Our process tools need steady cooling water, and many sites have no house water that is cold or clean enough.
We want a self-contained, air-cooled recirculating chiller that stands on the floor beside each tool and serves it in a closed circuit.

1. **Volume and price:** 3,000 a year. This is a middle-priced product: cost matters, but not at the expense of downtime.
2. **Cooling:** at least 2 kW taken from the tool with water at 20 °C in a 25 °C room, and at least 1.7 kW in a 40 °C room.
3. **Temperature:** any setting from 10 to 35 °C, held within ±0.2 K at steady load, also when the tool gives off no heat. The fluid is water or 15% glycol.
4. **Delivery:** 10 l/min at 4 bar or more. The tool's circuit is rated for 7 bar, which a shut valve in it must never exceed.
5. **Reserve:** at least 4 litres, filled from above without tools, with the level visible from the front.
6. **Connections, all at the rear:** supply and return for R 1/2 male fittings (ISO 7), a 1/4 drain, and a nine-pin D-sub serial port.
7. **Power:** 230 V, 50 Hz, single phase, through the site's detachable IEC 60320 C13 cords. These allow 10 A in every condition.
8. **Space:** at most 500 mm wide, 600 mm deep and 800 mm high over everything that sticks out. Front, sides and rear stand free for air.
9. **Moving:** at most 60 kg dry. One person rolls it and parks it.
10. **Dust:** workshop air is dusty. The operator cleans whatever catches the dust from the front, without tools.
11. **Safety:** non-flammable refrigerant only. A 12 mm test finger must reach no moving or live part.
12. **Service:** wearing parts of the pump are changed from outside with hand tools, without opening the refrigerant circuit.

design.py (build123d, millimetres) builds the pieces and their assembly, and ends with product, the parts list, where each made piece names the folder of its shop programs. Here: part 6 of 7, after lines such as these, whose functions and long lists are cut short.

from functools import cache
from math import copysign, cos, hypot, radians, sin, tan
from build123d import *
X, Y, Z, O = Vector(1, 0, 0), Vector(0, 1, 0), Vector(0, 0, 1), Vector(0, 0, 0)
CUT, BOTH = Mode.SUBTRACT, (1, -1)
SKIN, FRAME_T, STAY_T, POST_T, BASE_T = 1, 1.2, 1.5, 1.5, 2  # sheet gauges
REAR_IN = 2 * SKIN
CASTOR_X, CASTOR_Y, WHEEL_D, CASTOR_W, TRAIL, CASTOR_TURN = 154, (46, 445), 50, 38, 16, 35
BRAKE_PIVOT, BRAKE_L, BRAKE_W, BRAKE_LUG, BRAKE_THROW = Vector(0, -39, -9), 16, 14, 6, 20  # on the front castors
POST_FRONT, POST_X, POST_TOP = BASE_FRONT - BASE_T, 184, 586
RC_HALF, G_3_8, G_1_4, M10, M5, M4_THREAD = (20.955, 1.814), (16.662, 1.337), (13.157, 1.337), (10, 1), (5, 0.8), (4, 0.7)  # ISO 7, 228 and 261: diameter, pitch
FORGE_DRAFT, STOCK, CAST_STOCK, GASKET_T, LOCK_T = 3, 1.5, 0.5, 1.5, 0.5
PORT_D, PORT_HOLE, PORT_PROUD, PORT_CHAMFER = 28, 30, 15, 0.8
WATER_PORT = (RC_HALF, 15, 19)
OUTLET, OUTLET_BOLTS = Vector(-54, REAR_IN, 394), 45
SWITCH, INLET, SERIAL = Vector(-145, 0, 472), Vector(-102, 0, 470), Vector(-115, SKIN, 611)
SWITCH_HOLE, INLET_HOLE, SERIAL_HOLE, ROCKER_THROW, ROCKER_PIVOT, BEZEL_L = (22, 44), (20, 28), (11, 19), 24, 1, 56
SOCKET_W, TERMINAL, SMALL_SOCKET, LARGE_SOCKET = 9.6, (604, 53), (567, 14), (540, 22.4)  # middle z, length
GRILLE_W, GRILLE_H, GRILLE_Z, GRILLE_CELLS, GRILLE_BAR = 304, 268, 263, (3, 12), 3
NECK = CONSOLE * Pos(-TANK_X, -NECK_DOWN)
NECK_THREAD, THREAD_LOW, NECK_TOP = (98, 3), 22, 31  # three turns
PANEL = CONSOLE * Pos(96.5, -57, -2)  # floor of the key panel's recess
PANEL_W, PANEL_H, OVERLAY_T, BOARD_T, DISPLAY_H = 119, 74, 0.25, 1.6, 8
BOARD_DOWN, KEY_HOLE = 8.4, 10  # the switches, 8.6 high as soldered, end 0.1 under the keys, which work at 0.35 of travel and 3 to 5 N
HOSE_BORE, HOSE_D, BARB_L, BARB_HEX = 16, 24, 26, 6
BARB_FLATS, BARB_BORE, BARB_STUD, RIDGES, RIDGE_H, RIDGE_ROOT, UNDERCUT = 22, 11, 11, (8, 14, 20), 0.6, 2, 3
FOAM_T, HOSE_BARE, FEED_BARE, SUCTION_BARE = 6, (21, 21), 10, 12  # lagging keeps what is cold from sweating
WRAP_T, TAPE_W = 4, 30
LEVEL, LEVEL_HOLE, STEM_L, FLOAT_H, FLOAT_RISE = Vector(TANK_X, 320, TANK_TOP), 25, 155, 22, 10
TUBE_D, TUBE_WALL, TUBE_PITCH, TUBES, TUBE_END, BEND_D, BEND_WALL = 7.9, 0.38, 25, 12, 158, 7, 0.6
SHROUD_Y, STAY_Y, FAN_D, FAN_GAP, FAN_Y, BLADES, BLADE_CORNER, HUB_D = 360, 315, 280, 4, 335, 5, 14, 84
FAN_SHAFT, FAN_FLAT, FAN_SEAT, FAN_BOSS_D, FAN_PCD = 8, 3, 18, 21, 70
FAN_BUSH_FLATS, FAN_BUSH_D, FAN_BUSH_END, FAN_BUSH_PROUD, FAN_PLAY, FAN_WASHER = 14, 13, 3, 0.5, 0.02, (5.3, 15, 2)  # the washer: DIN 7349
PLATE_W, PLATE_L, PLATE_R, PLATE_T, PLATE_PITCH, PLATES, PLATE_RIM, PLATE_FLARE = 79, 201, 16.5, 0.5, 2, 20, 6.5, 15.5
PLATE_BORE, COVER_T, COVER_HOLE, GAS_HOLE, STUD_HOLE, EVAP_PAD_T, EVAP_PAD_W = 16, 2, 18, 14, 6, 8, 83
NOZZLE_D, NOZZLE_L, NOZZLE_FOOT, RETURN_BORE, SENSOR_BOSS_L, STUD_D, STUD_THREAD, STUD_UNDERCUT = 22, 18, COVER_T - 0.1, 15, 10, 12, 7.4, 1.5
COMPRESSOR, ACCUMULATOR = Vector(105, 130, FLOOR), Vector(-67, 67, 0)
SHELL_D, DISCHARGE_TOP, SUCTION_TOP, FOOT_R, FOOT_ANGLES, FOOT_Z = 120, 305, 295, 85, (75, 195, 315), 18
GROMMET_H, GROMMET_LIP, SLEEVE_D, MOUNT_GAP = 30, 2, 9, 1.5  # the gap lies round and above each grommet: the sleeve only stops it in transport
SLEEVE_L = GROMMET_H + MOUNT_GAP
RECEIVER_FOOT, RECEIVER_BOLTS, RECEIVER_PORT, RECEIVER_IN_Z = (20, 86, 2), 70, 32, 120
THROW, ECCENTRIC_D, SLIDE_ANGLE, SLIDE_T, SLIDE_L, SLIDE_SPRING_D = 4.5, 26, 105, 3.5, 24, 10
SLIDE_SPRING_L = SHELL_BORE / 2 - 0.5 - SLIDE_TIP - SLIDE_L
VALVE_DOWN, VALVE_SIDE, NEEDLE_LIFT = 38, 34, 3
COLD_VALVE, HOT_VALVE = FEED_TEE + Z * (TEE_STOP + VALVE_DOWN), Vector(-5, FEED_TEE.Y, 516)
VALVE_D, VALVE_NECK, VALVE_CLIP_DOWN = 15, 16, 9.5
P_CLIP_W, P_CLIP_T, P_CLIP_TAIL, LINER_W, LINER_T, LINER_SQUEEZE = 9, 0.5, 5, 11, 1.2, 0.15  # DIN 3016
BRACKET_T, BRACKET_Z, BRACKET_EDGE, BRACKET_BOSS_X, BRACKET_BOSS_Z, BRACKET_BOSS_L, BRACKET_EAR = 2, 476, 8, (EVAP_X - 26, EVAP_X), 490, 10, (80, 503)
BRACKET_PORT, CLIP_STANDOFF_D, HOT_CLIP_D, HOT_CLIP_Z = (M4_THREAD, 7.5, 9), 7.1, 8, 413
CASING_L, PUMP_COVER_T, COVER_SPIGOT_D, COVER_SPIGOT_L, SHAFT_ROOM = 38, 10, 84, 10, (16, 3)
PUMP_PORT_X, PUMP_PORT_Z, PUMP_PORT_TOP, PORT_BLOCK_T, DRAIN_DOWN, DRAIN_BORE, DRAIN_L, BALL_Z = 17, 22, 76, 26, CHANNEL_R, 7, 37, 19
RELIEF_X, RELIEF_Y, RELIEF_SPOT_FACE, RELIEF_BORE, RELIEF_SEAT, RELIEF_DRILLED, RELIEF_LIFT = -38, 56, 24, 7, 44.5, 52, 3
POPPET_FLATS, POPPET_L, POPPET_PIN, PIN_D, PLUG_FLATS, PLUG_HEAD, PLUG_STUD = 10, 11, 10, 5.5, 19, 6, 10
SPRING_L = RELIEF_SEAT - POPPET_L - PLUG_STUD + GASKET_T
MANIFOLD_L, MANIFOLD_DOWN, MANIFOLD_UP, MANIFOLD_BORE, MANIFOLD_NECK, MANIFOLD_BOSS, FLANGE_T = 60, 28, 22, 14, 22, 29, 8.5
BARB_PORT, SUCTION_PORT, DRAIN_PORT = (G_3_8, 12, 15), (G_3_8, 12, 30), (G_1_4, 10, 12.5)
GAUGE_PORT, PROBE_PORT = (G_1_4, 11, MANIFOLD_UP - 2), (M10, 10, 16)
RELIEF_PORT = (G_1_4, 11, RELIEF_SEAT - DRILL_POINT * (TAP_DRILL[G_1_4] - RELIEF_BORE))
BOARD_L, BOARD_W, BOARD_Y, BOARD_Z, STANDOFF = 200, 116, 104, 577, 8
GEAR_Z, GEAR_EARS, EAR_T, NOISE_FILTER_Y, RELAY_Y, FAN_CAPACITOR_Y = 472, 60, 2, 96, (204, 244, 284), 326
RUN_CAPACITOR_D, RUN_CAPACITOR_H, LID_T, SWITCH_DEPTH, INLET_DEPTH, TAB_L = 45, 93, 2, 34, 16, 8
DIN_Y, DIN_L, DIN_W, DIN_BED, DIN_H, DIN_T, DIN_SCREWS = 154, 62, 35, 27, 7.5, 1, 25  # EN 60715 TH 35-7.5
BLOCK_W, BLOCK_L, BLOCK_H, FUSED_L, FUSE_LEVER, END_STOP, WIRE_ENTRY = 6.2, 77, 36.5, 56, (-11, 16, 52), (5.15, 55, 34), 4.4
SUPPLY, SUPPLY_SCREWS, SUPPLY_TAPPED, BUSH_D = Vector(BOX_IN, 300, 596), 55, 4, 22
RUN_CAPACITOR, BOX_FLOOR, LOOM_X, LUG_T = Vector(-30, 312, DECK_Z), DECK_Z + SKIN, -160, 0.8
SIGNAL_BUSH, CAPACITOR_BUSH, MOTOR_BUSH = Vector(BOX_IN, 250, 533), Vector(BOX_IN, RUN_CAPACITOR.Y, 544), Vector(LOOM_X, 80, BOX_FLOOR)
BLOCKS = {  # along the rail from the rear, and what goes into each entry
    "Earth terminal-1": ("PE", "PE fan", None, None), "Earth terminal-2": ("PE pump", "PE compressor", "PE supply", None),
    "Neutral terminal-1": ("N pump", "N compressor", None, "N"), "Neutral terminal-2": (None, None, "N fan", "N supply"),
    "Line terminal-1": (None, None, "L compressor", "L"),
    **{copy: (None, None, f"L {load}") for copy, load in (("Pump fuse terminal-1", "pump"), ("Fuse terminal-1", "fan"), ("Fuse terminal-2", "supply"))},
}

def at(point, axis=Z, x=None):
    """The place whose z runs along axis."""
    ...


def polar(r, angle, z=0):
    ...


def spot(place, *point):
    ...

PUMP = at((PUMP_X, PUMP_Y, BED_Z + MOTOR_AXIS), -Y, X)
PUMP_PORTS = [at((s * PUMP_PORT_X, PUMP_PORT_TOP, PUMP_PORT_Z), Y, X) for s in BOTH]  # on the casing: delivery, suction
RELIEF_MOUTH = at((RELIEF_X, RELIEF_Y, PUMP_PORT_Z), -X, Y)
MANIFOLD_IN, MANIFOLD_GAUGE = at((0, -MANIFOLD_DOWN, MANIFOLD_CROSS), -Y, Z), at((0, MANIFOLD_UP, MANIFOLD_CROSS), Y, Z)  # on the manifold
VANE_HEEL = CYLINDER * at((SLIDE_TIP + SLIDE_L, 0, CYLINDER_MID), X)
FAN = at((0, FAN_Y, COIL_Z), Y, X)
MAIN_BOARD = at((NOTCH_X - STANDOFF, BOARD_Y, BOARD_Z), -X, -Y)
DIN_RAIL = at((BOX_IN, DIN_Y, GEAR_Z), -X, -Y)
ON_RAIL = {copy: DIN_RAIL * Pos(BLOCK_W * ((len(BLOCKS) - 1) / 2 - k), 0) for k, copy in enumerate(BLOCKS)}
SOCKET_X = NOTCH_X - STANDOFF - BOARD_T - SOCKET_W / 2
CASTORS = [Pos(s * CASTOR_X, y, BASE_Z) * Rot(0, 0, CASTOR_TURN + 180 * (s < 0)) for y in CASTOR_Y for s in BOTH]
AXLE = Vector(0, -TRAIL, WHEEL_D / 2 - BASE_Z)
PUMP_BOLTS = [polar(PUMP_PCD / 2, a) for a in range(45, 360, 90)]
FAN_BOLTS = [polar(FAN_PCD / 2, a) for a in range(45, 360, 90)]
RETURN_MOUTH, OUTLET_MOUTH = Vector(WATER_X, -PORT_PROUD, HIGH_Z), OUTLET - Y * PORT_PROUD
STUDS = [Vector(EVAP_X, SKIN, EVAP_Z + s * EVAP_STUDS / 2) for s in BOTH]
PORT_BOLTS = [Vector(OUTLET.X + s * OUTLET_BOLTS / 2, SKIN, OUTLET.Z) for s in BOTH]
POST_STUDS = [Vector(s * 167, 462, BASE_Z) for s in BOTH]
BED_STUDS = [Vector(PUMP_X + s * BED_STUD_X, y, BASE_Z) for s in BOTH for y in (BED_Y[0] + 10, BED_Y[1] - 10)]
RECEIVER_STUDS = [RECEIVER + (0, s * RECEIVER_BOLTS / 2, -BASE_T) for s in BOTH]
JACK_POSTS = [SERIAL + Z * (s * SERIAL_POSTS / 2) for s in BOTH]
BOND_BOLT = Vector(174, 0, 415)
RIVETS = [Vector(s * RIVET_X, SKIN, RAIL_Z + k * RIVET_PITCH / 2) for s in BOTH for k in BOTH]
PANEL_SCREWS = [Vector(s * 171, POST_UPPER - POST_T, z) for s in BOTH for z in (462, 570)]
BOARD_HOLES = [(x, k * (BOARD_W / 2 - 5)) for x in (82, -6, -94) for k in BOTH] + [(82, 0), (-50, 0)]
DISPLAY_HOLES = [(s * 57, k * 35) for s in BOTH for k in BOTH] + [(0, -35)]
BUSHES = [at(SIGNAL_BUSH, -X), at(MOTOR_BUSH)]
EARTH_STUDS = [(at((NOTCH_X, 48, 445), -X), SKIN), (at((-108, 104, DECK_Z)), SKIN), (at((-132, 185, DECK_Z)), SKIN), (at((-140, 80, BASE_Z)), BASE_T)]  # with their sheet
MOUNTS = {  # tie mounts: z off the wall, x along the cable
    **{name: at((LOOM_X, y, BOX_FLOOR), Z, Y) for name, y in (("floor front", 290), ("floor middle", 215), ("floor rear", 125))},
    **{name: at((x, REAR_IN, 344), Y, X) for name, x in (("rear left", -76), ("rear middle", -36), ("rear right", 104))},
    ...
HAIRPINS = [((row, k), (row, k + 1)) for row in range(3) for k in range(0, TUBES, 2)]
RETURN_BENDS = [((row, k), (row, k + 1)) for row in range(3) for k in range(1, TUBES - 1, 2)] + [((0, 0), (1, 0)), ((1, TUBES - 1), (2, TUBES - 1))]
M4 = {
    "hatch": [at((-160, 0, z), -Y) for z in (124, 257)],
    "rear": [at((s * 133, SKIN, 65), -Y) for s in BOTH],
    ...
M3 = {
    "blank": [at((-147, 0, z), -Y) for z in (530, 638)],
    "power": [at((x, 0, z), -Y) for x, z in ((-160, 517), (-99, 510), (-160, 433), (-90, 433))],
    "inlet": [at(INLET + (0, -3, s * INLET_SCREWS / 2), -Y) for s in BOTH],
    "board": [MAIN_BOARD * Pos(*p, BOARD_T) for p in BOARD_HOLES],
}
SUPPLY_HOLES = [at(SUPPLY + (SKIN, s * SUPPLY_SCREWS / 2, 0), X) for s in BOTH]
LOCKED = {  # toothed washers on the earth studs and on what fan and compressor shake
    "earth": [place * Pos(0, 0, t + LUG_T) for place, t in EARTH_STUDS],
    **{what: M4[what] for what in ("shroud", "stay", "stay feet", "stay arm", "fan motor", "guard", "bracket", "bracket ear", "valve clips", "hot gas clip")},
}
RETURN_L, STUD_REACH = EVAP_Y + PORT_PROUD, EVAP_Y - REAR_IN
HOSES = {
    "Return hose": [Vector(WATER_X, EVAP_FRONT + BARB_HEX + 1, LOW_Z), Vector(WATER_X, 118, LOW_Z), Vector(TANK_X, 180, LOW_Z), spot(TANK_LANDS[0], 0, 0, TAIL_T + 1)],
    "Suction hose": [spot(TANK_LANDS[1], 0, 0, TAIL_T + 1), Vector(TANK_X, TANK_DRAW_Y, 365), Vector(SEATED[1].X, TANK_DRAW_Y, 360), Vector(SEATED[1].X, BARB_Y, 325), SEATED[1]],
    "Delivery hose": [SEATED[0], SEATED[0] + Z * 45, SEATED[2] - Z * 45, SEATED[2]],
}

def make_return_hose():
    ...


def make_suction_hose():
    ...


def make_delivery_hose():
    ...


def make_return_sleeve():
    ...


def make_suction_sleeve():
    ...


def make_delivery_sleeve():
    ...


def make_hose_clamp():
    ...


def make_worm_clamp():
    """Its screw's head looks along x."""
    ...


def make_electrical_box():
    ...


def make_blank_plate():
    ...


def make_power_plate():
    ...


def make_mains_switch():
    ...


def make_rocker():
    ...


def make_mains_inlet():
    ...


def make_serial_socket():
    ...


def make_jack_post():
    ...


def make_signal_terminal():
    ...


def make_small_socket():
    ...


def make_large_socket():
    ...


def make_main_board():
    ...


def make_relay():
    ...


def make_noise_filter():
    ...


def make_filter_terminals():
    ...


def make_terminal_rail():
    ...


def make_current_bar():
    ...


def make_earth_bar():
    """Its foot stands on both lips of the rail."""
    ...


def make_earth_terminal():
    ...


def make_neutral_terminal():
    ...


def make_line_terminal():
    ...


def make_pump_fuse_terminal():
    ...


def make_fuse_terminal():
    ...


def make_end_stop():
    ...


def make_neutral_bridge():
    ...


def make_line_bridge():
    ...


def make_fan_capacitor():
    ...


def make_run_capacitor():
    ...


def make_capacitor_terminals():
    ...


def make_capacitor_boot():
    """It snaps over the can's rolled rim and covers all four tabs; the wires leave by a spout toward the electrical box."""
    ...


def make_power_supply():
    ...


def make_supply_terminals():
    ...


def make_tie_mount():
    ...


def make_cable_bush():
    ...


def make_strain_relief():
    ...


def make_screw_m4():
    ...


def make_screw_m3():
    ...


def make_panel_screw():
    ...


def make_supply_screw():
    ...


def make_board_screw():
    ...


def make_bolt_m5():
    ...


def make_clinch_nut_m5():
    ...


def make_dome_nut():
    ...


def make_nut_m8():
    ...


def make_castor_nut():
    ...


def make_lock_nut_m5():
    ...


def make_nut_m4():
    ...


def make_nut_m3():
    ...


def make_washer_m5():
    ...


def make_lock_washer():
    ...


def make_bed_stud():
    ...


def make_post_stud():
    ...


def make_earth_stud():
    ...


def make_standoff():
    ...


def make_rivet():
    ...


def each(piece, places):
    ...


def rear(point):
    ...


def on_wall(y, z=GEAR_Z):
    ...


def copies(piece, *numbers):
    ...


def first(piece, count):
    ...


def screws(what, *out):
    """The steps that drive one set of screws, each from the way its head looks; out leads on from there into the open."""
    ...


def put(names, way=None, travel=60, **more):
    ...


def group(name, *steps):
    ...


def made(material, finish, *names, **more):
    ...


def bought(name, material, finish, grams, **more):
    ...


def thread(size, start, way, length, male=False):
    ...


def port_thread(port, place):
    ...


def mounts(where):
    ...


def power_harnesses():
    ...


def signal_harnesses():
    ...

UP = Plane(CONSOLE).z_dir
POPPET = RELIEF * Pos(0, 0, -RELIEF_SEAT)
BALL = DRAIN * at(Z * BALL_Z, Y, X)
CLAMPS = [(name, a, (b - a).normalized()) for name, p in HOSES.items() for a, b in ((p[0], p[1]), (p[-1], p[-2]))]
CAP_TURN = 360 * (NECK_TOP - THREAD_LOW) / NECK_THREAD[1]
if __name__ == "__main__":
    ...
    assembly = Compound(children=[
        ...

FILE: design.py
        Location() * make_return_hose(),  # Return hose-1
        Location() * make_suction_hose(),  # Suction hose-1
        Location() * make_delivery_hose(),  # Delivery hose-1
        Location() * make_return_sleeve(),  # Return sleeve-1
        Location() * make_suction_sleeve(),  # Suction sleeve-1
        Location() * make_delivery_sleeve(),  # Delivery sleeve-1
        *each(make_hose_clamp(), [at(end + way * 12, way, X) for _, end, way in CLAMPS[:4]]),  # Hose clamp
        *each(make_worm_clamp(), [at(end + way * 12, way, head) for (_, end, way), head in zip(CLAMPS[4:], (-Y, -X))]),  # Worm clamp
        Location() * make_electrical_box(),  # Electrical box-1
        Location() * make_blank_plate(),  # Blank plate-1
        Location() * make_power_plate(),  # Power plate-1
        rear(SWITCH) * make_mains_switch(),  # Mains switch-1
        rear(SWITCH) * Pos(0, 0, ROCKER_PIVOT) * Rot(ROCKER_THROW / 2, 0, 0) * make_rocker(),  # Rocker-1
        rear(INLET) * make_mains_inlet(),  # Mains inlet-1
        rear(SERIAL) * make_serial_socket(),  # Serial socket-1
        *each(make_jack_post(), [rear(p - Y) for p in JACK_POSTS]),  # Jack post
        *each(make_nut_m3(), [at(p + Y * SKIN, Y) for p in JACK_POSTS]),  # Nut M3
        MAIN_BOARD * make_main_board(),  # Main board-1
        *each(make_standoff(), [MAIN_BOARD * Pos(*p, -STANDOFF) for p in BOARD_HOLES]),  # Standoff
        rear((SOCKET_X, 0, TERMINAL[0])) * make_signal_terminal(),  # Signal terminal-1
        rear((SOCKET_X, 0, SMALL_SOCKET[0])) * make_small_socket(),  # Small socket-1
        rear((SOCKET_X, 0, LARGE_SOCKET[0])) * make_large_socket(),  # Large socket-1
        on_wall(NOISE_FILTER_Y) * make_noise_filter(),  # Noise filter-1
        on_wall(NOISE_FILTER_Y) * make_filter_terminals(),  # Filter terminals-1
        *each(make_relay(), [on_wall(y) for y in RELAY_Y]),  # Relay
        DIN_RAIL * make_terminal_rail(),  # Terminal rail-1
        *each(make_earth_terminal(), [ON_RAIL[copy] for copy in first("Earth terminal", 2)]),  # Earth terminal
        *each(make_neutral_terminal(), [ON_RAIL[copy] for copy in first("Neutral terminal", 2)]),  # Neutral terminal
        ON_RAIL["Line terminal-1"] * make_line_terminal(),  # Line terminal-1
        ON_RAIL["Pump fuse terminal-1"] * make_pump_fuse_terminal(),  # Pump fuse terminal-1
        *each(make_fuse_terminal(), [ON_RAIL[copy] for copy in first("Fuse terminal", 2)]),  # Fuse terminal
        *each(make_earth_bar(), list(ON_RAIL.values())[:2]),  # Earth bar
        *each(make_current_bar(), list(ON_RAIL.values())[2:5]),  # Current bar
        *each(make_end_stop(), [DIN_RAIL * Pos(s * (len(BLOCKS) * BLOCK_W + END_STOP[0]) / 2, 0) for s in BOTH]),  # End stop
        ON_RAIL["Neutral terminal-1"] * make_neutral_bridge(),  # Neutral bridge-1
        ON_RAIL["Line terminal-1"] * make_line_bridge(),  # Line bridge-1
        on_wall(FAN_CAPACITOR_Y) * make_fan_capacitor(),  # Fan capacitor-1
        on_wall(SUPPLY.Y, SUPPLY.Z) * make_power_supply(),  # Power supply-1
        on_wall(SUPPLY.Y, SUPPLY.Z) * make_supply_terminals(),  # Supply terminals-1
        Pos(RUN_CAPACITOR) * make_run_capacitor(),  # Run capacitor-1
        Pos(RUN_CAPACITOR) * make_capacitor_terminals(),  # Capacitor terminals-1
        Pos(RUN_CAPACITOR + Z * RUN_CAPACITOR_H) * make_capacitor_boot(),  # Capacitor boot-1
        *each(make_cable_bush(), BUSHES),  # Cable bush
        at(CAPACITOR_BUSH, -X) * make_strain_relief(),  # Strain relief-1
        *each(make_tie_mount(), MOUNTS.values()),  # Tie mount
        *each(make_earth_stud(), [place for place, _ in EARTH_STUDS]),  # Earth stud
        *each(make_post_stud(), POST_STUDS),  # Post stud
        *each(make_nut_m4(), [p + Z * (BASE_T + POST_T) for p in POST_STUDS] + [p * Pos(0, 0, LOCK_T) for p in LOCKED["earth"]]),  # Nut M4
        *each(make_lock_washer(), [p for places in LOCKED.values() for p in places]),  # Lock washer
        *each(make_screw_m4(), [p * Pos(0, 0, LOCK_T * (what in LOCKED)) for what, places in M4.items() for p in places]),  # Screw M4
        *each(make_screw_m3(), [p for places in M3.values() for p in places]),  # Screw M3
        *each(make_supply_screw(), SUPPLY_HOLES),  # Supply screw
        *each(make_panel_screw(), [rear(p) for p in PANEL_SCREWS]),  # Panel screw
        *each(make_board_screw(), [PANEL * at((*p, -BOARD_DOWN - BOARD_T), -Z) for p in DISPLAY_HOLES]),  # Board screw
        *each(make_washer_m5(), [rear(p) for p in PORT_BOLTS + [BOND_BOLT] + STUDS]),  # Washer M5
        *each(make_bolt_m5(), [rear(p - Y) for p in PORT_BOLTS + [BOND_BOLT]]),  # Bolt M5
        at(BOND_BOLT + Y * REAR_IN, Y) * make_clinch_nut_m5(),  # Clinch nut M5-1
        *each(make_dome_nut(), [rear(p - Y) for p in STUDS]),  # Dome nut
        at(RUN_CAPACITOR - Z * FRAME_T, -Z) * make_nut_m8(),  # Nut M8-1
        *each(make_castor_nut(), [p * Pos(0, 0, BASE_T) for p in CASTORS]),  # Castor nut
        *each(make_bed_stud(), BED_STUDS + RECEIVER_STUDS),  # Bed stud
        *each(make_lock_nut_m5(), [p + Z * (BASE_T + STAY_T) for p in BED_STUDS] + [FAN * Pos(0, 0, FAN_SEAT + FAN_WASHER[2])]
              + [p + Z * (BASE_T + RECEIVER_FOOT[2]) for p in RECEIVER_STUDS]),  # Lock nut M5
        *each(make_rivet(), [rear(p) for p in RIVETS]),  # Rivet
    ])

    ZINC, STAINLESS, BLUE = "galvanised steel DX51D", "stainless steel 304", "#0b55d8 plastic"
    CASTOR = "twin-wheel swivel castors 50 mm, M8 stem, 30 kg each, two of the four with wheel brake"
    HOODS = [["Castor hood-1"], ["Castor hood-2"], ["Brake hood-1", "Brake pedal-1"], ["Brake hood-2", "Brake pedal-2"]]
    FAN_UNIT = "two-pole capacitor fan motor 230 V 110 W 2400 rpm with thermal cut-out, 608 bearings"
    PUMP_UNIT = "single-phase pump motor IEC 71 B34 with FT100 flange, 230 V 550 W 2850 rpm, thermal cut-out, long stainless shaft, 6202 bearings"
    COMPRESSOR_UNIT = "hermetic rotary compressor with motor, R407C, 230 V 950 W, accumulator and overload protector"
    COMPRESSOR_PARTS = {  # material, finish, grams
        "Compressor": ("steel", "black paint", 3550), "Compressor cylinder": ("cast iron", "cast iron", 1350),
        "Compressor main bearing": ("cast iron", "cast iron", 380), "Compressor lower bearing": ("cast iron", "cast iron", 330),
        "Compressor reed": ("spring steel", "steel", 6), "Compressor stator": ("steel", "steel", 3700), "Compressor winding": ("copper", "copper", 1300),
        "Compressor rotor": ("steel", "steel", 2080), "Compressor roller": ("cast iron", "steel", 95), "Compressor vane": ("steel", "steel", 18),
        "Compressor spring": ("spring steel", "steel", 1),
    }
    FAN_PARTS = {"Fan motor": ("aluminium", "aluminium", 205), "Fan stator": ("steel", "steel", 850), "Fan winding": ("copper", "copper", 380), "Fan shaft": ("steel", "steel", 490)}
    PUMP_PARTS = {
        "Pump motor": ("aluminium", "dark grey paint", 1850), "Pump stator": ("steel", "steel", 3100), "Pump winding": ("copper", "copper", 1250),
        "Pump capacitor": ("PP", "white plastic", 75), "Motor fan": ("PP", "white plastic", 28), "Motor cowl": ("steel", "dark grey paint", 180),
        "Pump shaft": ("stainless steel", "stainless steel", 1700),
    }
    VALVE_UNIT = "electronic expansion valve, 1.8 orifice, with stepper motor actuator 24 V 5 W"
    DRAIN_UNIT, LEVEL_UNIT = "mini ball valve 1/4 male-female", "float level switch with reed contact and rubber bung"
    SWITCH_UNIT, SEAL_UNIT = "two-pole rocker switch with hydraulic-magnetic circuit breaker 250 V 10 A, motor-start delay", "mechanical shaft seal 12 x 24, carbon on ceramic, EPDM"
    FILTER_UNIT, CAPACITOR_UNIT, SUPPLY_UNIT = "mains EMI filter 250 V 16 A", "motor run capacitor 35 uF 450 V with M8 stud", "enclosed power supply 230 V to 24 V 50 W"
    TERMINAL_UNIT, EARTH_UNIT = "push-in rail terminal 4 mm2 32 A, four entries", "push-in PE rail terminal 4 mm2, four entries"
    P_CLIPS = {name: (f"silicone-lined P-clip DIN 3016, {d} x {P_CLIP_W}", grams) for name, d, grams in (("Valve clip", VALVE_D, 3), ("Hot gas clip", HOT_CLIP_D, 2))}
    CLIPPED = {"Valve clip liner-1": "Valve body-1", "Valve clip liner-2": "Valve body-2", "Hot gas clip liner-1": "Hot gas pipe-1"}
    RAIL_UNITS = ["End stop-1", *BLOCKS, "End stop-2"]
    PACK_ORDER = ["Evaporator back-1", *first("Channel plate", PLATES), "Evaporator front-1"]
    BACK_RINGS, FRONT_RINGS = copies("Port ring", 1, 2), copies("Port ring", 3, 4)
    NOZZLES = ["Water nozzle-1", "Feed nozzle-1", "Suction nozzle-1", "Sensor boss-1", *first("Bracket boss", 2)]
    SOCKETS = ["Signal terminal-1", "Small socket-1", "Large socket-1"]
    INDICATORS = ["Large display-1", "Small display-1", *first("Lamp", 3)]
    BASE_STUDS, BOX_STUDS = [*first("Mount stud", 3), *first("Post stud", 2), *first("Bed stud", 6), "Earth stud-4"], first("Earth stud", 3) + first("Standoff", len(BOARD_HOLES))
    MOUNTED_ON = {"floor": "Electrical box-1", "wall": "Electrical box-1", "rear": "Rear panel-1", "base": "Base-1", "strap": "Tank strap-1"}
    SLEEVES = {  # what each covers, its bore and its length
        "Pipe sleeve": ("Suction pipe-1", 13, 130), "Loop sleeve": ("Suction loop-1", 13, 650), "Feed sleeve": ("Feed pipe-1", 10, 60),
        "Return sleeve": ("Return hose-1", HOSE_D, 145), "Suction sleeve": ("Suction hose-1", HOSE_D, 475), "Delivery sleeve": ("Delivery hose-1", HOSE_D, 100),
    }
    WRAPS = {  # what each covers, the tape's length and its grams
        "Pump wrap": ("Pump casing-1", 410, 5), "Manifold wrap": ("Manifold-1", 280, 3), "Accumulator wrap": ("Compressor-1", 800, 9),
        "Tee wrap": ("Feed tee-1", 70, 1), "Cross wrap": ("Suction cross-1", 100, 1), "Boss wrap": ("Sensor boss-1", 30, 0.3),
    }
    CLAMPED = {clamp: f"{name}-1" for clamp, (name, _, _) in zip(first("Hose clamp", 4) + first("Worm clamp", 2), CLAMPS)}
    LAGGING = [put(f"{name}-1", along=line) for name, (line, _, _) in SLEEVES.items()]
    TANK_JACKETS = ["Right tank jacket-1", "Left tank jacket-1"]
    COVER_FITTINGS = first("Cover hook", 2) + first("Cover guide", 2)
    FILMS = [*first("Small film", 3), "Large film-1"]
    HAIRPIN_OF = {tube: f"Hairpin-{k}" for k, pair in enumerate(HAIRPINS, 1) for tube in pair}
    LINES = [  # each is torch brazed from end to end
        ["Compressor-1", "Discharge pipe-1", "Hot gas tee-1", "Condenser inlet-1", HAIRPIN_OF[0, TUBES - 1]],
        [HAIRPIN_OF[2, 0], "Condenser outlet-1", "Receiver-1", "Receiver pipe-1", "Drier-1", "Liquid pipe-1", "Liquid tee-1", "Valve body-1", "Feed tee-1", "Feed pipe-1", "Feed nozzle-1"],
        ["Hot gas tee-1", "Hot gas pipe-1", "Switch tee-1", "Valve body-2", "Bypass elbow-1", "Feed tee-1"],
        ["Suction nozzle-1", "Suction pipe-1", "Suction cross-1", "Suction loop-1", "Compressor-1"],
        ["Charging stub-1", "Suction cross-1", "Gas pressure sensor-2"],
        ["Liquid tee-1", "Gas pressure sensor-1"],
        ["Switch tee-1", "Pressure switch-1"],
        ["Suction pipe-1", "Sensor well-1"],
        *[[HAIRPIN_OF[a], f"Return bend-{k}", HAIRPIN_OF[b]] for k, (a, b) in enumerate(RETURN_BENDS, 1)],
    ]

    product = {
        "name": "Air-cooled recirculating chiller",
        "yearly": 3000,
        "pieces": {
            **made(ZINC, "#80857f zinc steel", "Base", "Right post", "Left post", "Deck", "Rail", "Tank strap", "Tank band", "Pump bed", "Rear panel", "Hatch",
                   "Right coil plate", "Left coil plate", "Shroud", "Fan stay", "Valve bracket", "Electrical box", "Blank plate", "Power plate"),
            **made("steel DC01", "#e4e3da paint", "Right side", "Left side", "Top cover", "Cover hook", "Cover guide"),
            **made("PET", "black plastic", "Small film", "Large film"),
            **made("PET", "grey plastic", "Option film"),
            **made("ABS", "#eadfc6 plastic", "Grip"),
            **made("ABS V0", BLUE, "Fascia", "Filter frame"),
            **made("ABS V0", "#e4e4e4 plastic", "Front panel"),
            **made("PET", BLUE, "Overlay"),
            **made("PET", "clear", "Lens"),
            **made("rubber EPDM", "black rubber", "Neck seal"),
            **made("FR4", "green", "Main board", "Display board"),
            **made("HDPE", "#c9ccd2 plastic", "Tank", threads=[thread(NECK_THREAD, Z * NECK_TOP, -Z, NECK_TOP - THREAD_LOW, True)]),
            **made("HDPE", "#c9ccd2 plastic", "Tank tail"),
            **made("PP", "#e2e1de plastic", "Cap", threads=[thread(NECK_THREAD, Z * THREAD_LOW, Z, NECK_TOP - THREAD_LOW)]),
            **made("PP", "white plastic", "Strainer"),
            **made("PP-GF30", "black plastic", "Fan"),
            **made("aluminium 1050-H14", "aluminium", "Fin pack"),
            **made("copper", "copper", "Hairpin", set=True),
            **made("copper", "copper", "Return bend", "Discharge pipe", "Condenser inlet", "Condenser outlet", "Receiver pipe", "Liquid pipe",
                   "Hot gas pipe", "Bypass elbow", "Feed pipe", "Suction pipe", "Suction loop", "Sensor well"),
            **made("stainless steel 316", "stainless steel", "Channel plate", "Port ring", "Evaporator back", "Evaporator front"),
            **made(STAINLESS, "stainless steel", "Water nozzle", "Feed nozzle", "Suction nozzle"),
            **made(STAINLESS, "stainless steel", "Return port", threads=[port_thread(WATER_PORT, Pos(0, 0, RETURN_L))]),
            **made(STAINLESS, "stainless steel", "Sensor boss", threads=[thread(M10, Z * SENSOR_BOSS_L, -Z, SENSOR_BOSS_L + NOZZLE_FOOT)]),
            **made(STAINLESS, "stainless steel", "Evaporator stud", threads=[thread(M5, Z * (STUD_REACH + STUD_UNDERCUT), Z, STUD_THREAD - STUD_UNDERCUT, True)]),

            **made(STAINLESS, "stainless steel", "Bracket boss", threads=[port_thread(BRACKET_PORT, Pos(0, 0, BRACKET_BOSS_L))]),
            **made(STAINLESS, "stainless steel", "Relief spring"),
            **made("stainless steel 303", "stainless steel", "Relief poppet"),
            **made("foam", "dark grey foam", "Jacket", "Evaporator pad", "End pad", "Right tank jacket", "Left tank jacket", "Pump pad", "Coil baffle"),
            **made("aluminium A380", "aluminium", "Lantern"),
            **made("brass CW617N", "brass", "Pump casing", threads=[*[port_thread(BARB_PORT, p) for p in PUMP_PORTS], port_thread(RELIEF_PORT, RELIEF_MOUTH)]),
            **made("brass CW617N", "brass", "Pump cover", threads=[port_thread(DRAIN_PORT, Pos(0, -DRAIN_DOWN, PUMP_COVER_T))]),
            **made("brass CW617N", "brass", "Manifold", threads=[
                port_thread(WATER_PORT, at(Z * -PORT_PROUD, -Z)), port_thread(PROBE_PORT, Pos(0, 0, MANIFOLD_L)), port_thread(BARB_PORT, MANIFOLD_IN),
                port_thread(GAUGE_PORT, MANIFOLD_GAUGE), *[thread(M5, X * (s * OUTLET_BOLTS / 2), Z, FLANGE_T) for s in BOTH]]),
            **made("brass C360", "brass", "Impeller", "Fan bush"),
            **made("brass C360", "brass", "Hose barb", threads=[thread(G_3_8, Z * -UNDERCUT, -Z, BARB_STUD - UNDERCUT, True)]),
            **made("brass C360", "brass", "Relief plug", threads=[thread(G_1_4, Z * UNDERCUT, Z, PLUG_STUD - UNDERCUT, True)]),
            "Castor stem": bought(CASTOR, "steel", "zinc steel", 20, threads=[thread((8, 1.25), O, Z, 14, True)]),
            **{name: bought(CASTOR, "PA6", "black plastic", grams) for name, grams in (("Castor hood", 35), ("Brake hood", 35), ("Brake pedal", 1), ("Castor wheels", 45))},
            "Hole plug": bought("recessed snap-in blanking plug for a 9 hole", "PA6", "black plastic", 0.2),
            "Hatch ring": bought("open rubber grommet for a 78 hole", "rubber EPDM", "#a9adb2 plastic", 20),
            "Filter mesh": bought("air filter mesh 316 x 280, polyester weave, 60% open", "PET", "black plastic", 15),
            "Magnet": {"bought": "MAGNET 10x3"},
            "Large display": bought("four-digit seven-segment LED display 14 mm", "PBT", "#33312f plastic", 8),
            "Small display": bought("four-digit seven-segment LED display 10 mm", "PBT", "#33312f plastic", 5),
            "Lamp": bought("indicator LED 3 mm on a spacer, 10 mA", "epoxy", "white plastic", 0.2),
            "Level stem": bought(LEVEL_UNIT, "PP", "white plastic", 25),
            "Float": bought(LEVEL_UNIT, "PP", "white plastic", 6),
            **{name: bought(FAN_UNIT, *row) for name, row in FAN_PARTS.items()},
            "Fan motor": bought(FAN_UNIT, *FAN_PARTS["Fan motor"], threads=[thread((4, 0.7), p, -Z, 9) for p in FAN_BOLTS]),
            "Fan shaft": bought(FAN_UNIT, *FAN_PARTS["Fan shaft"], threads=[thread((5, 0.8), Z * (FAN_Y - STAY_Y + FAN_SEAT), Z, 10, True)]),
            "Fan guard": bought("welded wire basket guard for a 280 fan", "steel", "black paint", 230),
            "Fan bearing": bought(FAN_UNIT, "steel", "steel", 12),
            "Pump bearing": bought(PUMP_UNIT, "steel", "steel", 45),
            **{name: bought(COMPRESSOR_UNIT, *row) for name, row in COMPRESSOR_PARTS.items()},
            "Compressor mount": bought("compressor grommet 28 x 30, bore 12", "rubber EPDM", "black rubber", 12),
            "Mount sleeve": bought(f"flanged spacer sleeve 6.6 x {SLEEVE_D} x {SLEEVE_L}", "steel", "zinc steel", 13),
            "Hot gas tee": bought("wrought copper tee 8 x 8 x 7", "copper", "copper", 9),
            "Liquid tee": bought("wrought copper tee 1/4", "copper", "copper", 7),
            "Switch tee": bought("wrought copper tee 5/16 x 1/4 x 1/4", "copper", "copper", 8),
            "Feed tee": bought("wrought copper tee 3/8 x 5/16 x 1/4", "copper", "copper", 12),
            "Suction cross": bought("wrought copper cross 1/2 x 1/4", "copper", "copper", 25),
            "Receiver": bought("upright liquid receiver 0.15 l, 45 bar, with foot, dip tube and two brazing sockets for 7 tube", "steel", "black paint", 225),
            "Drier": bought("spun copper filter drier 19 x 100", "copper", "copper", 55),
            "Charging stub": bought("refrigerant access valve 1/4 with cap, on a copper tube", "brass", "brass", 25),
            "Valve body": bought(VALVE_UNIT, "brass", "brass", 50),
            "Valve needle": bought(VALVE_UNIT, "stainless steel", "stainless steel", 15),
            "Valve coil": bought("clip-on stepper coil for an expansion valve, 24 V 5 W", "PBT", "black plastic", 110),
            "Gas pressure sensor": bought("braze-in refrigerant pressure sensor 0 to 35 bar, 5 V", "brass", "brass", 40),
            "Pressure switch": bought("braze-in high-pressure cut-out switch EN 12263, opens at 29 bar and shuts at 22, 24 V 1 A", "brass", "brass", 30),
            "Pipe thermistor": bought("thermistor probe NTC 10k in a 1/4 copper case", "copper", "copper", 4),
            **{name: bought(f"foam pipe insulation {bore} x {FOAM_T}, {length} long", "foam", "dark grey foam", round(0.0012 * (bore + FOAM_T) * length))
               for name, (_, bore, length) in SLEEVES.items()},
            **{name: bought("self-adhesive foam insulating tape 30 x 3, two turns", "foam", "dark grey foam", grams) for name, grams in (("Well wrap", 1), ("Nozzle wrap", 2))},
            **{name: bought(f"self-adhesive foam insulating tape 48 x {WRAP_T}, {length} long", "foam", "dark grey foam", grams) for name, (_, length, grams) in WRAPS.items()},
            "Capacitor boot": bought("rubber terminal boot for a 45 capacitor, with side outlet", "rubber EPDM", "black rubber", 20),
            "Pipe clip": bought("push-mount pipe clip for 1/4 tube", "PA6", "white plastic", 0.5, flexible=True),
            **{name: bought(unit, "steel", "zinc steel", grams, flexible=True) for name, (unit, grams) in P_CLIPS.items()},
            **{f"{name} liner": bought(unit, "silicone", "black rubber", grams / 2, flexible=True) for name, (unit, grams) in P_CLIPS.items()},
            **{name: bought(PUMP_UNIT, *row) for name, row in PUMP_PARTS.items()},
            "Pump motor": bought(PUMP_UNIT, *PUMP_PARTS["Pump motor"], threads=[thread((6, 1), p, -Z, 13) for p in PUMP_BOLTS]),
            "Seal seat": bought(SEAL_UNIT, "ceramic", "white", 6),
            "Seal boot": bought(SEAL_UNIT, "rubber EPDM", "black rubber", 1),
            "Seal head": bought(SEAL_UNIT, "rubber EPDM", "black rubber", 12),
            "Seal washer": bought("shim ring DIN 988 12x18x1, stainless", "stainless steel", "stainless steel", 1),
            "Seal circlip": bought("circlip DIN 471 12x1, stainless", "stainless steel", "stainless steel", 0.5, flexible=True),
            "Slinger": bought("rubber water slinger for a 12 shaft", "rubber EPDM", "black rubber", 1),
            **{f"{name} gasket": bought(f"copper sealing washer DIN 7603 A {size}x1.5", "copper", "copper", grams)
               for name, size, grams in (("Barb", "17x21", 1.6), ("Plug", "13.5x18", 1.5), ("Probe", "10x14", 1))},
            "Pump key": bought("parallel key DIN 6885 B 4x4x8, stainless", "stainless steel", "stainless steel", 1),
            "Cover O-ring": {"bought": "ORING 80x2", "material": "rubber EPDM"},
            "Drain valve": bought(DRAIN_UNIT, "brass", "chrome", 55, threads=[thread(G_1_4, O, -Z, 8, True), thread(G_1_4, Z * DRAIN_L, -Z, 10)]),
            "Drain ball": bought(DRAIN_UNIT, "brass", "chrome", 10),
            "Drain handle": bought(DRAIN_UNIT, "aluminium", "#d2202c paint", 4),
            "Water pressure sensor": bought("pressure sensor 0 to 10 bar G1/4, 5 V", "stainless steel", "stainless steel", 55, threads=[thread(G_1_4, O, -Z, 10, True)]),
            "Water thermistor": bought("screw-in thermistor probe NTC 10k M10x1", "stainless steel", "stainless steel", 18, threads=[thread(M10, O, -Z, 8, True)]),
            **{name: bought(f"reinforced EPDM hose 16 x 24, 10 bar, {length} long{form}", "rubber EPDM", "black rubber", round(0.3 * length), flexible=True, tube=HOSE_D)
               for name, (length, form) in zip(HOSES, ((187, ""), (517, ", with a moulded 90 degree elbow at one end"), (140, ", with a moulded offset")))},
            "Port plug": bought("tapered dust plug for a 1/2 pipe thread", "LDPE", "#efe9e2 plastic", 0.8),
            "Hose clamp": bought("spring band hose clamp DIN 3021, 24", "spring steel", "zinc steel", 8, flexible=True),
            "Worm clamp": bought("worm-drive hose clamp DIN 3017, 16-27 x 9", "stainless steel", "stainless steel", 14),
            "Mains switch": bought(SWITCH_UNIT, "PA6", "black plastic", 45),
            "Rocker": bought(SWITCH_UNIT, "PA6", "black plastic", 4),
            "Mains inlet": bought("IEC 60320 C14 flange inlet 250 V 10 A, UL 15 A", "PA6", "black plastic", 12),
            "Serial socket": bought("D-sub 9 panel socket", "steel", "steel", 8),
            "Jack post": bought("D-sub jack post with M3 stud", "brass", "chrome", 1, threads=[thread((3, 0.5), O, -Z, 5, True)]),
            "Signal terminal": bought("pluggable terminal header 12-way 3.5 with flanges", "PA6", "#58c26a plastic", 6),
            "Small socket": bought("Mini-Fit 2x3 angled header", "PA6", "white plastic", 3),
            "Large socket": bought("Mini-Fit 2x5 angled header", "PA6", "white plastic", 5),
            "Noise filter": bought(FILTER_UNIT, "steel", "steel", 105),
            "Filter terminals": bought(FILTER_UNIT, "PA6", "black plastic", 7),
            "Relay": bought("flange-mount power relay 250 V 30 A, coil 24 V 1.9 W", "PBT", "black plastic", 90),
            "Terminal rail": bought(f"slotted DIN rail TH 35-7.5, {DIN_L} long", "steel", "zinc steel", 20),
            "Earth terminal": bought(EARTH_UNIT, "PA6", "#7fb32b plastic", 7),
            "Earth bar": bought(EARTH_UNIT, "copper", "copper", 11),
            "Current bar": bought(TERMINAL_UNIT, "copper", "copper", 7),
            **{f"{name} terminal": bought(TERMINAL_UNIT, "PA6", f"{colour} plastic", 7) for name, colour in (("Neutral", "blue"), ("Line", "grey"))},
            **{name: bought(f"push-in rail terminal 4 mm2 with lever and 5 x 20 fuse T {amps} A", "PA6", "black plastic", 13) for name, amps in (("Pump fuse terminal", 6.3), ("Fuse terminal", 2))},
            "End stop": bought("snap-on end stop for a 35 rail", "PA6", "grey plastic", 5),
            **{f"{name} bridge": bought(f"insulated plug-in terminal bridge 32 A, {ways} ways at 6.2", "copper", "red plastic", ways) for name, ways in (("Neutral", 2), ("Line", 4))},
            "Fan capacitor": bought("motor run capacitor 4 uF 450 V", "PBT", "black plastic", 35),
            "Run capacitor": bought(CAPACITOR_UNIT, "aluminium", "aluminium", 165, threads=[thread((8, 1.25), O, -Z, 11, True)]),
            "Capacitor terminals": bought(CAPACITOR_UNIT, "PBT", "black plastic", 6),
            "Supply terminals": bought(SUPPLY_UNIT, "PBT", "black plastic", 14),
            "Power supply": bought(SUPPLY_UNIT, "aluminium", "aluminium", 215, threads=[thread((3, 0.5), X * (s * SUPPLY_SCREWS / 2), Z, SUPPLY_TAPPED) for s in BOTH]),
            "Cable bush": bought("rubber cable grommet for a 22 hole", "rubber EPDM", "black rubber", 2),
            "Strain relief": bought("split strain relief bush for an 8.5 cable and a 16 hole", "PA6", "black plastic", 2),
            "Tie mount": bought("self-adhesive cable tie mount 19 x 19", "PA6", "white plastic", 1),
            "Lock washer": bought("toothed lock washer DIN 6798 A 4.3", "spring steel", "zinc steel", 0.1),
            "Fan washer": bought("heavy washer DIN 7349 5.3 x 15 x 2", "steel", "zinc steel", 2.4),
            "Washer M6": bought("conical spring washer DIN 6796 6", "spring steel", "zinc steel", 1.4),
            "Rivet": bought("countersunk blind rivet ISO 15980 3.2 x 6", "steel", "zinc steel", 0.3, set=True),
            **{name: {"bought": size} for name, size in {
                "Screw M4": "ISO7045 M4x8", "Screw M3": "ISO7045 M3x8", "Supply screw": "ISO7045 M3x4", "Panel screw": "TAPPING 3.5x13", "Board screw": "TAPPING 2.9x8",
                "Bolt M5": "ISO4017 M5x10", "Motor bolt": "ISO4017 M6x16", "Mount stud": "STUD M6x45", "Mount nut": "ISO7040 M6", "Pump bolt": "ISO4762 M6x80",
                "Dome nut": "DIN1587 M5", "Nut M8": "ISO4032 M8", "Castor nut": "ISO7040 M8", "Lock nut M5": "ISO7040 M5", "Nut M4": "ISO4032 M4", "Washer M5": "ISO7089 M5",
                "Nut M3": "ISO4032 M3", "Clinch nut M5": "CLINCH M5", "Clinch nut M6": "CLINCH M6",
                "Earth stud": "STUD M4x12", "Post stud": "STUD M4x10", "Bed stud": "STUD M5x12", "Standoff": "STANDOFF M3x8", "Clip standoff": "STANDOFF M4x8"}.items()},
        },
        "bodies": {
            "frame": ["Base-1"],  # the compressor sways on its grommets
            "fan": ["Fan-1", "Fan bush-1", "Fan shaft-1", "Lock nut M5-5", "Fan washer-1"],
            "impeller": ["Pump shaft-1", "Motor fan-1", "Impeller-1", "Pump key-1", "Seal head-1", "Seal washer-1", "Seal circlip-1", "Slinger-1"],
            "relief poppet": ["Relief poppet-1"],
            "compressor rotor": ["Compressor rotor-1", "Compressor roller-1"],  # the roller runs free on its eccentric
            "compressor vane": ["Compressor vane-1"],
            "expansion needle": ["Valve needle-1"],  # a rotor screws each needle along
            "hot gas needle": ["Valve needle-2"],
            "float": ["Float-1"],
            "cap": ["Cap-1"],
            "dust filter": ["Filter frame-1", "Filter mesh-1", *first("Magnet", 4)],
            "drain ball": ["Drain ball-1", "Drain handle-1"],
            "rocker": ["Rocker-1"],
            "return plug": ["Port plug-1"],
            "outlet plug": ["Port plug-2"],
            **{f"castor {k}": hood[:1] for k, hood in enumerate(HOODS, 1)},
            **{f"brake {k}": [f"Brake pedal-{k}"] for k in (1, 2)},
            **{f"wheel {k}": [f"Castor wheels-{k}"] for k in range(1, 5)},
        },
        "joins": [
            *[[a, b, "solder"] for line in LINES for a, b in zip(line, line[1:])],  # torch brazed with silver alloy
            *[[a, b, "braze"] for a, b in zip(PACK_ORDER, PACK_ORDER[1:])],  # copper foil, in vacuum
            *[[name, plate, "braze"] for names, plates in ((BACK_RINGS, PACK_ORDER[:2]), (FRONT_RINGS, PACK_ORDER[-2:])) for name in names for plate in plates],
            *[[name, "Evaporator front-1", "braze"] for name in NOZZLES],
            *[[name, "Evaporator back-1", "braze"] for name in ("Return port-1", *first("Evaporator stud", 2))],
            *[[HAIRPIN_OF[tube], other, "crimp"] for tube, _ in HAIRPINS for other in (f"Fin pack-{tube[0] + 1}", "Right coil plate-1", "Left coil plate-1")],  # expanded from inside
            *[[name, "Top cover-1", "weld"] for name in COVER_FITTINGS], ["Tank strap-1", "Tank band-1", "weld"], ["Fan-1", "Fan bush-1", "overmould"],
            *[[name, "Tank-1", "weld"] for name in first("Tank tail", 2)], [*TANK_JACKETS, "glue"],
            *[[name, "Fin pack-2", "glue"] for name in first("Coil baffle", 2)], ["Coil baffle-3", "Coil baffle-1", "glue"],
            *[[name, "Rear panel-1", "glue"] for name in FILMS], ["Option film-1", "Electrical box-1", "glue"],
            *[[f"Grip-{k}", "Right side-1" if k < 3 else "Left side-1", "snap"] for k in range(1, 5)],
            *[[name, "Filter frame-1", "glue"] for name in ("Filter mesh-1", *first("Magnet", 4))],
            *[[name, "Display board-1", "solder"] for name in INDICATORS],
            *[[name, "Main board-1", "solder"] for name in SOCKETS],
            *[[name, "Electrical box-1", "press"] for name in BOX_STUDS],
            *[[name, sheet, "glue"] for where, sheet in MOUNTED_ON.items() for name in mounts(where)],
            *[[name, "Base-1", "press"] for name in BASE_STUDS],
            *[[f"Rivet-{k}", name, "stake"] for k in range(1, 5) for name in ("Rear panel-1", f"Rail-{(k + 1) // 2}")],
            *[[name, "Electrical box-1", "snap"] for name in ("Strain relief-1", "Hole plug-1", *first("Cable bush", len(BUSHES)))],
            *[[name, "Terminal rail-1", "snap"] for name in RAIL_UNITS],
            *[[f"{name} bridge-1", f"{name} terminal-1", "press"] for name in ("Neutral", "Line")],
            *[[name, "Compressor-1", "snap"] for name in first("Compressor mount", 3)],
            *[[f"Valve coil-{k}", f"Valve body-{k}", "clamp"] for k in (1, 2)],
            *[[clamp, hose, "clamp"] for clamp, hose in CLAMPED.items()],
            *[[f"{name}-1", end, "clamp"] for (name, _, _), end in zip(CLAMPS, ("Water nozzle-1", "Tank tail-1", "Tank tail-2", "Hose barb-2", "Hose barb-1", "Hose barb-3"))],
            *[[f"{name}-1", line, "glue"] for name, (line, _, _) in SLEEVES.items()],
            *[[liner, name, "clamp"] for liner, name in CLIPPED.items()], ["Clip standoff-1", "Deck-1", "press"],
            ["Pipe clip-1", "Rail-1", "snap"], ["Pipe clip-1", "Liquid pipe-1", "clamp"], ["Pipe thermistor-1", "Sensor well-1", "glue"],
            ["Jacket-1", "Evaporator back-1", "glue"], *[[name, "Evaporator front-1", "glue"] for name in ("Evaporator pad-1", *first("End pad", 2))], ["Pump pad-1", "Pump cover-1", "glue"],
            *[[f"{name}-1", under, "glue"] for name, (under, _, _) in WRAPS.items()], ["Nozzle wrap-1", "Return sleeve-1", "glue"], ["Capacitor boot-1", "Run capacitor-1", "snap"],
            *[[name, "Fascia-1", "glue"] for name in ("Overlay-1", "Lens-1", "Neck seal-1")], ["Hatch ring-1", "Hatch-1", "snap"], ["Mains switch-1", "Power plate-1", "snap"],
            ["Well wrap-1", "Suction pipe-1", "glue"], ["Level stem-1", "Tank-1", "snap"], ["Strainer-1", "Tank-1", "rests"],
            ["Seal boot-1", "Pump casing-1", "press"], ["Seal head-1", "Pump shaft-1", "press"], ["Slinger-1", "Pump shaft-1", "press"], ["Seal circlip-1", "Pump shaft-1", "snap"],
            *[[name, "Pump bed-1", "press"] for name in first("Clinch nut M6", 4)], ["Clinch nut M5-1", "Rear panel-1", "press"],
            ["Drain valve-1", "Pump cover-1", "glue"],  # anaerobic thread sealant, set with the handle upright
        ],
        "joints": [
            {"name": "fan", "type": "hinge", "on": "frame", "moves": "fan", "at": FAN.position, "axis": Y},
            {"name": "pump", "type": "hinge", "on": "frame", "moves": "impeller", "at": PUMP.position, "axis": -Y},
            {"name": "relief valve", "type": "slide", "on": "frame", "moves": "relief poppet", "at": spot(POPPET, 0, 0, POPPET_L / 2), "axis": -X, "range": [0, RELIEF_LIFT], "holds_by": "load"},
            {"name": "compressor", "type": "hinge", "on": "frame", "moves": "compressor rotor", "at": COMPRESSOR + Z * 90, "axis": Z},
            {"name": "vane", "type": "slide", "on": "frame", "moves": "compressor vane", "at": spot(VANE_HEEL, 0, 0, -THROW), "axis": polar(1, SLIDE_ANGLE), "range": [0, 2 * THROW]},
            *[{"name": f"{name} valve", "type": "slide", "on": "frame", "moves": f"{name} needle", "at": p, "axis": Z, "range": [-NEEDLE_LIFT / 2, NEEDLE_LIFT / 2]}
              for name, p in (("expansion", COLD_VALVE), ("hot gas", HOT_VALVE))],
            {"name": "float", "type": "slide", "on": "frame", "moves": "float", "at": LEVEL - Z * (STEM_L - 14), "axis": Z, "range": [0, FLOAT_RISE], "holds_by": "load"},
            {"name": "cap", "type": "screw", "on": "frame", "moves": "cap", "at": spot(NECK, 0, 0, THREAD_LOW), "axis": UP, "pitch": NECK_THREAD[1],
             "range": [0, CAP_TURN], "comes_out": True},
            {"name": "dust filter", "type": "slide", "on": "frame", "moves": "dust filter", "at": [0, POST_FRONT, GRILLE_Z], "axis": Y, "range": [0, 80],
             "loose": True, "holds_by": ["Magnet-1", "Right post-1"]},  # all four magnets hold it, and two pegs carry it
            {"name": "drain", "type": "hinge", "on": "frame", "moves": "drain ball", "at": BALL.position, "axis": Z, "range": [0, 90], "holds_by": ["Drain ball-1", "Drain valve-1"]},
            {"name": "mains switch", "type": "hinge", "on": "frame", "moves": "rocker", "at": SWITCH - Y * ROCKER_PIVOT, "axis": -X, "range": [0, ROCKER_THROW],
             "holds_by": ["Rocker-1", "Mains switch-1"]},
            *[{"name": name, "type": "slide", "on": "frame", "moves": name, "at": p, "axis": -Y, "range": [0, 40], "loose": True}
              for name, p in (("return plug", RETURN_MOUTH), ("outlet plug", OUTLET_MOUTH))],
            *[{"name": f"swivel {k}", "type": "hinge", "on": "frame", "moves": f"castor {k}", "at": p.position, "axis": Z} for k, p in enumerate(CASTORS, 1)],
            *[{"name": f"wheel {k}", "type": "hinge", "on": f"castor {k}", "moves": f"wheel {k}", "at": spot(p, *AXLE), "axis": polar(1, CASTOR_TURN)} for k, p in enumerate(CASTORS, 1)],
            *[{"name": f"brake {k}", "type": "hinge", "on": f"castor {k + 2}", "moves": f"brake {k}", "at": spot(p, *BRAKE_PIVOT), "axis": Plane(p).x_dir, "range": [0, BRAKE_THROW],
               "holds_by": [f"Brake pedal-{k}", f"Brake hood-{k}"]} for k, p in enumerate(CASTORS[2:], 1)],
        ],
        "stops": [
            *[{"joint": f"{name} valve", "at": s * NEEDLE_LIFT / 2, "between": [f"Valve needle-{k}", f"Valve body-{k}"]} for k, name in ((1, "expansion"), (2, "hot gas")) for s in BOTH],
            *[{"joint": "float", "at": end, "between": ["Float-1", "Level stem-1"]} for end in (0, FLOAT_RISE)],
            {"joint": "relief valve", "at": 0, "between": ["Relief poppet-1", "Pump casing-1"]},
            {"joint": "relief valve", "at": RELIEF_LIFT, "between": ["Relief poppet-1", "Relief plug-1"]},
            {"joint": "cap", "at": 0, "between": ["Cap-1", "Strainer-1"]},
            {"joint": "dust filter", "at": 0, "between": ["Magnet-1", "Right post-1"]},
        ],
        "followers": [{"joint": "vane", "between": ["Compressor vane-1", "Compressor roller-1"], "toward": -1}],
        "springs": [
            {"copy": "Relief spring-1", "from": ["relief poppet", spot(POPPET, 0, 0, POPPET_L)], "to": ["frame", spot(POPPET, 0, 0, POPPET_L + SPRING_L)]},
            {"copy": "Compressor spring-1", "from": ["compressor vane", VANE_HEEL.position], "to": ["frame", spot(VANE_HEEL, 0, 0, SLIDE_SPRING_L)]},
        ],
        "fills": [{"in": "Compressor-1", "of": "ester oil", "litres": 0.35}],  # the whole circuit also holds 0.57 kg of R407C
        "rolls": {"along": polar(1, CASTOR_TURN + 90), "wheels": [[f"wheel {k}", f"Castor wheels-{k}"] for k in range(1, 5)]},
        "drives": [
            {"joint": "fan", "by": ["Fan motor-1", "Fan shaft-1"], "rated": 0.44, "peak": 0.8, "speed": 14400, "brake": False},
            {"joint": "pump", "by": ["Pump motor-1", "Pump shaft-1"], "rated": 1.8, "peak": 3.6, "speed": 17100, "brake": False},
            {"joint": "compressor", "by": ["Compressor-1", "Compressor rotor-1"], "rated": 2.6, "peak": 6, "speed": 17280, "brake": False},
            *[{"joint": f"{name} valve", "by": [f"Valve body-{k}", f"Valve needle-{k}"], "rated": 40, "peak": 50, "speed": 0.5, "brake": False}
              for k, name in ((1, "expansion"), (2, "hot gas"))],
        ],
        # Supplies and loads
        #   230 V, 9.3 A: Mains inlet 10 A > Mains switch (breaker 10 A, whatever its temperature) > Noise filter > Line and Neutral terminals, 2.5 mm2
        #     Pump fuse terminal 6.3 A > Relay-1 > Pump motor 3.8 A, 3 x 0.75 mm2, through Cable bush-2
        #     Relay-2 > Compressor 4.4 A (5.1 A at the 25 bar of a 40 C room), 4 x 2.5 mm2, through Cable bush-2; its Run capacitor through the Strain relief
        #     Fuse terminal-1 2 A > Relay-3 > Fan motor 0.8 A with Fan capacitor, 4 x 0.75 mm2, through Cable bush-2
        #     Fuse terminal-2 2 A > Power supply 0.3 A, 3 x 0.75 mm2
        #   Earth: Mains inlet > Earth stud-1; Earth stud-2 > Earth terminals > each motor and the Power supply; Earth stud-3 > Earth stud-4 on the Base;
        #     sides and top cover through bare lands round their screw holes
        #   24 V, 2.2 A: Power supply > Main board J1; J2 > three relay coils 0.08 A each; J3, J4 > two Valve coils 0.2 A each
        #     J2.3 > Pressure switch > coil of Relay-2, AWG24 through Cable bush-1: the second cut-out, at 29 bar
        #   5 V from the Main board, AWG24 through Cable bush-1: J5 > Water pressure sensor, two Water thermistors, the Level stem's reed;
        #     J6 > two Gas pressure sensors, Pipe thermistor; J7 > Display board 0.2 A; J8 > Serial socket
        "cables": [],
        "harnesses": power_harnesses() + signal_harnesses(),
        "order": [
            put("Base-1"), put(BASE_STUDS, -Z),
            *[put([f"Castor stem-{k}", *hood, f"Castor wheels-{k}"], -Z) for k, hood in enumerate(HOODS, 1)],
            put("Lock washer-4", Z), put([*first("Castor nut", 4), "Nut M4-6"], Z), put(mounts("base"), path=[X * 5, Z * 40]),
            group("pump lid", put("Pump cover-1"), put("Cover O-ring-1", Y, 20)),
            group("pump body", put("Pump casing-1"), *[put(name, -X) for name in ("Relief poppet-1", "Relief spring-1", "Plug gasket-1", "Relief plug-1")],
                  put(first("Barb gasket", 2), Z), *[put(name, Z) for name in first("Hose barb", 2)]),
            group("pump",
                  put("Pump bed-1"), put(first("Clinch nut M6", 4), -Z), put([f"{name}-1" for name in PUMP_PARTS] + first("Pump bearing", 2), Z),
                  *[put(copies(name, k, k + 1), path=[Z * 17, X * (60 * s)]) for name in ("Washer M6", "Motor bolt") for k, s in zip((1, 3), BOTH)],
                  put("Slinger-1", -Y), put("Lantern-1", -Y), put("@pump body", -Y), put(["Seal boot-1", "Seal seat-1", "Seal head-1"], -Y), put("Seal washer-1", -Y), put("Seal circlip-1", -Y),
                  put("Pump key-1", path=[X * 5, Y * -40]), put("Impeller-1", -Y), put("@pump lid", -Y), put(first("Pump bolt", 4), -Y, 90),
                  put(["Drain valve-1", "Drain ball-1", "Drain handle-1"], -Y), put("Pump pad-1", Z, 110), put("Pump wrap-1", in_place="wound")),
            put("@pump", Z, 100), put(first("Lock nut M5", 4), Z, 200),
            group("compressor set",
                  put([f"{name}-1" for name in COMPRESSOR_PARTS]), put("Discharge pipe-1", Z, 200), put(first("Compressor mount", 3), -Z),
                  *[put(f"Mount sleeve-{k}", path=[Z * (SLEEVE_L + 3), polar(40, a)]) for k, a in enumerate(FOOT_ANGLES, 1)]),
            put("@compressor set", Z, 250), put(first("Mount nut", 3), path=[Z * 20, Y * -4, Z * 320]),
            put(["Right post-1", "Left post-1"], Z, 100), put(first("Nut M4", 2), Z, 560),
            group("condenser",
                  put("Right coil plate-1"), *[put(name, -X) for name in first("Fin pack", 3)], put("Left coil plate-1", -X),
                  put(first("Hairpin", len(HAIRPINS)), -X, 340), put(first("Return bend", len(RETURN_BENDS)), X),
                  put(["Condenser inlet-1", "Condenser outlet-1"], X), put("Hot gas tee-1", -Y), put("Receiver-1", -X), put("Receiver pipe-1", X),
                  put("Coil baffle-1", Z), put("Coil baffle-2", -Z), put("Coil baffle-3", Z)),
            put("@condenser", Z, 560), *screws("coil low"), *screws("coil high"), put(copies("Lock nut M5", 6, 7), Z, 400),
            put("Drier-1", Z),
            group("cold side",
                  put(PACK_ORDER[0]), *[put(name, Y) for name in (BACK_RINGS, *PACK_ORDER[1:-1], FRONT_RINGS, PACK_ORDER[-1])], put(NOZZLES, Y), put(["Return port-1", *first("Evaporator stud", 2)], -Y),
                  put(["Feed pipe-1", "Suction pipe-1"], Y), put("Feed tee-1", -X), put("Bypass elbow-1", -X),
                  *[put([f"Valve body-{k}", f"Valve needle-{k}"], Z, 30) for k in (1, 2)],
                  put("Liquid tee-1", Y), put("Liquid pipe-1", Y), put("Gas pressure sensor-1", Z, 30), put("Switch tee-1", Y), put("Hot gas pipe-1", Y), put("Pressure switch-1", Z, 30),
                  put("Suction cross-1", -Z, 20), put("Suction loop-1", -Z), put("Charging stub-1", -Y, 12), put("Gas pressure sensor-2", Y), put("Sensor well-1", Z)),
            put("@cold side", Z, 450),
            put("Jacket-1", -Y, 80), put("Evaporator pad-1", path=[Y * (BRACKET_BOSS_L + 1), X * 100]),
            *[put(name, path=[Y * (EVAP_PAD_T + 1), Z * (40 * s)]) for name, s in zip(first("End pad", 2), BOTH)], put("Probe gasket-2", Y), put("Water thermistor-2", Y),
            put("Pipe thermistor-1", Y), *[put(f"{name} wrap-1", in_place="wound") for name in ("Well", "Tee", "Cross", "Boss", "Accumulator")], *LAGGING[:3],
            put("Valve bracket-1", -X, 220), *screws("bracket"),
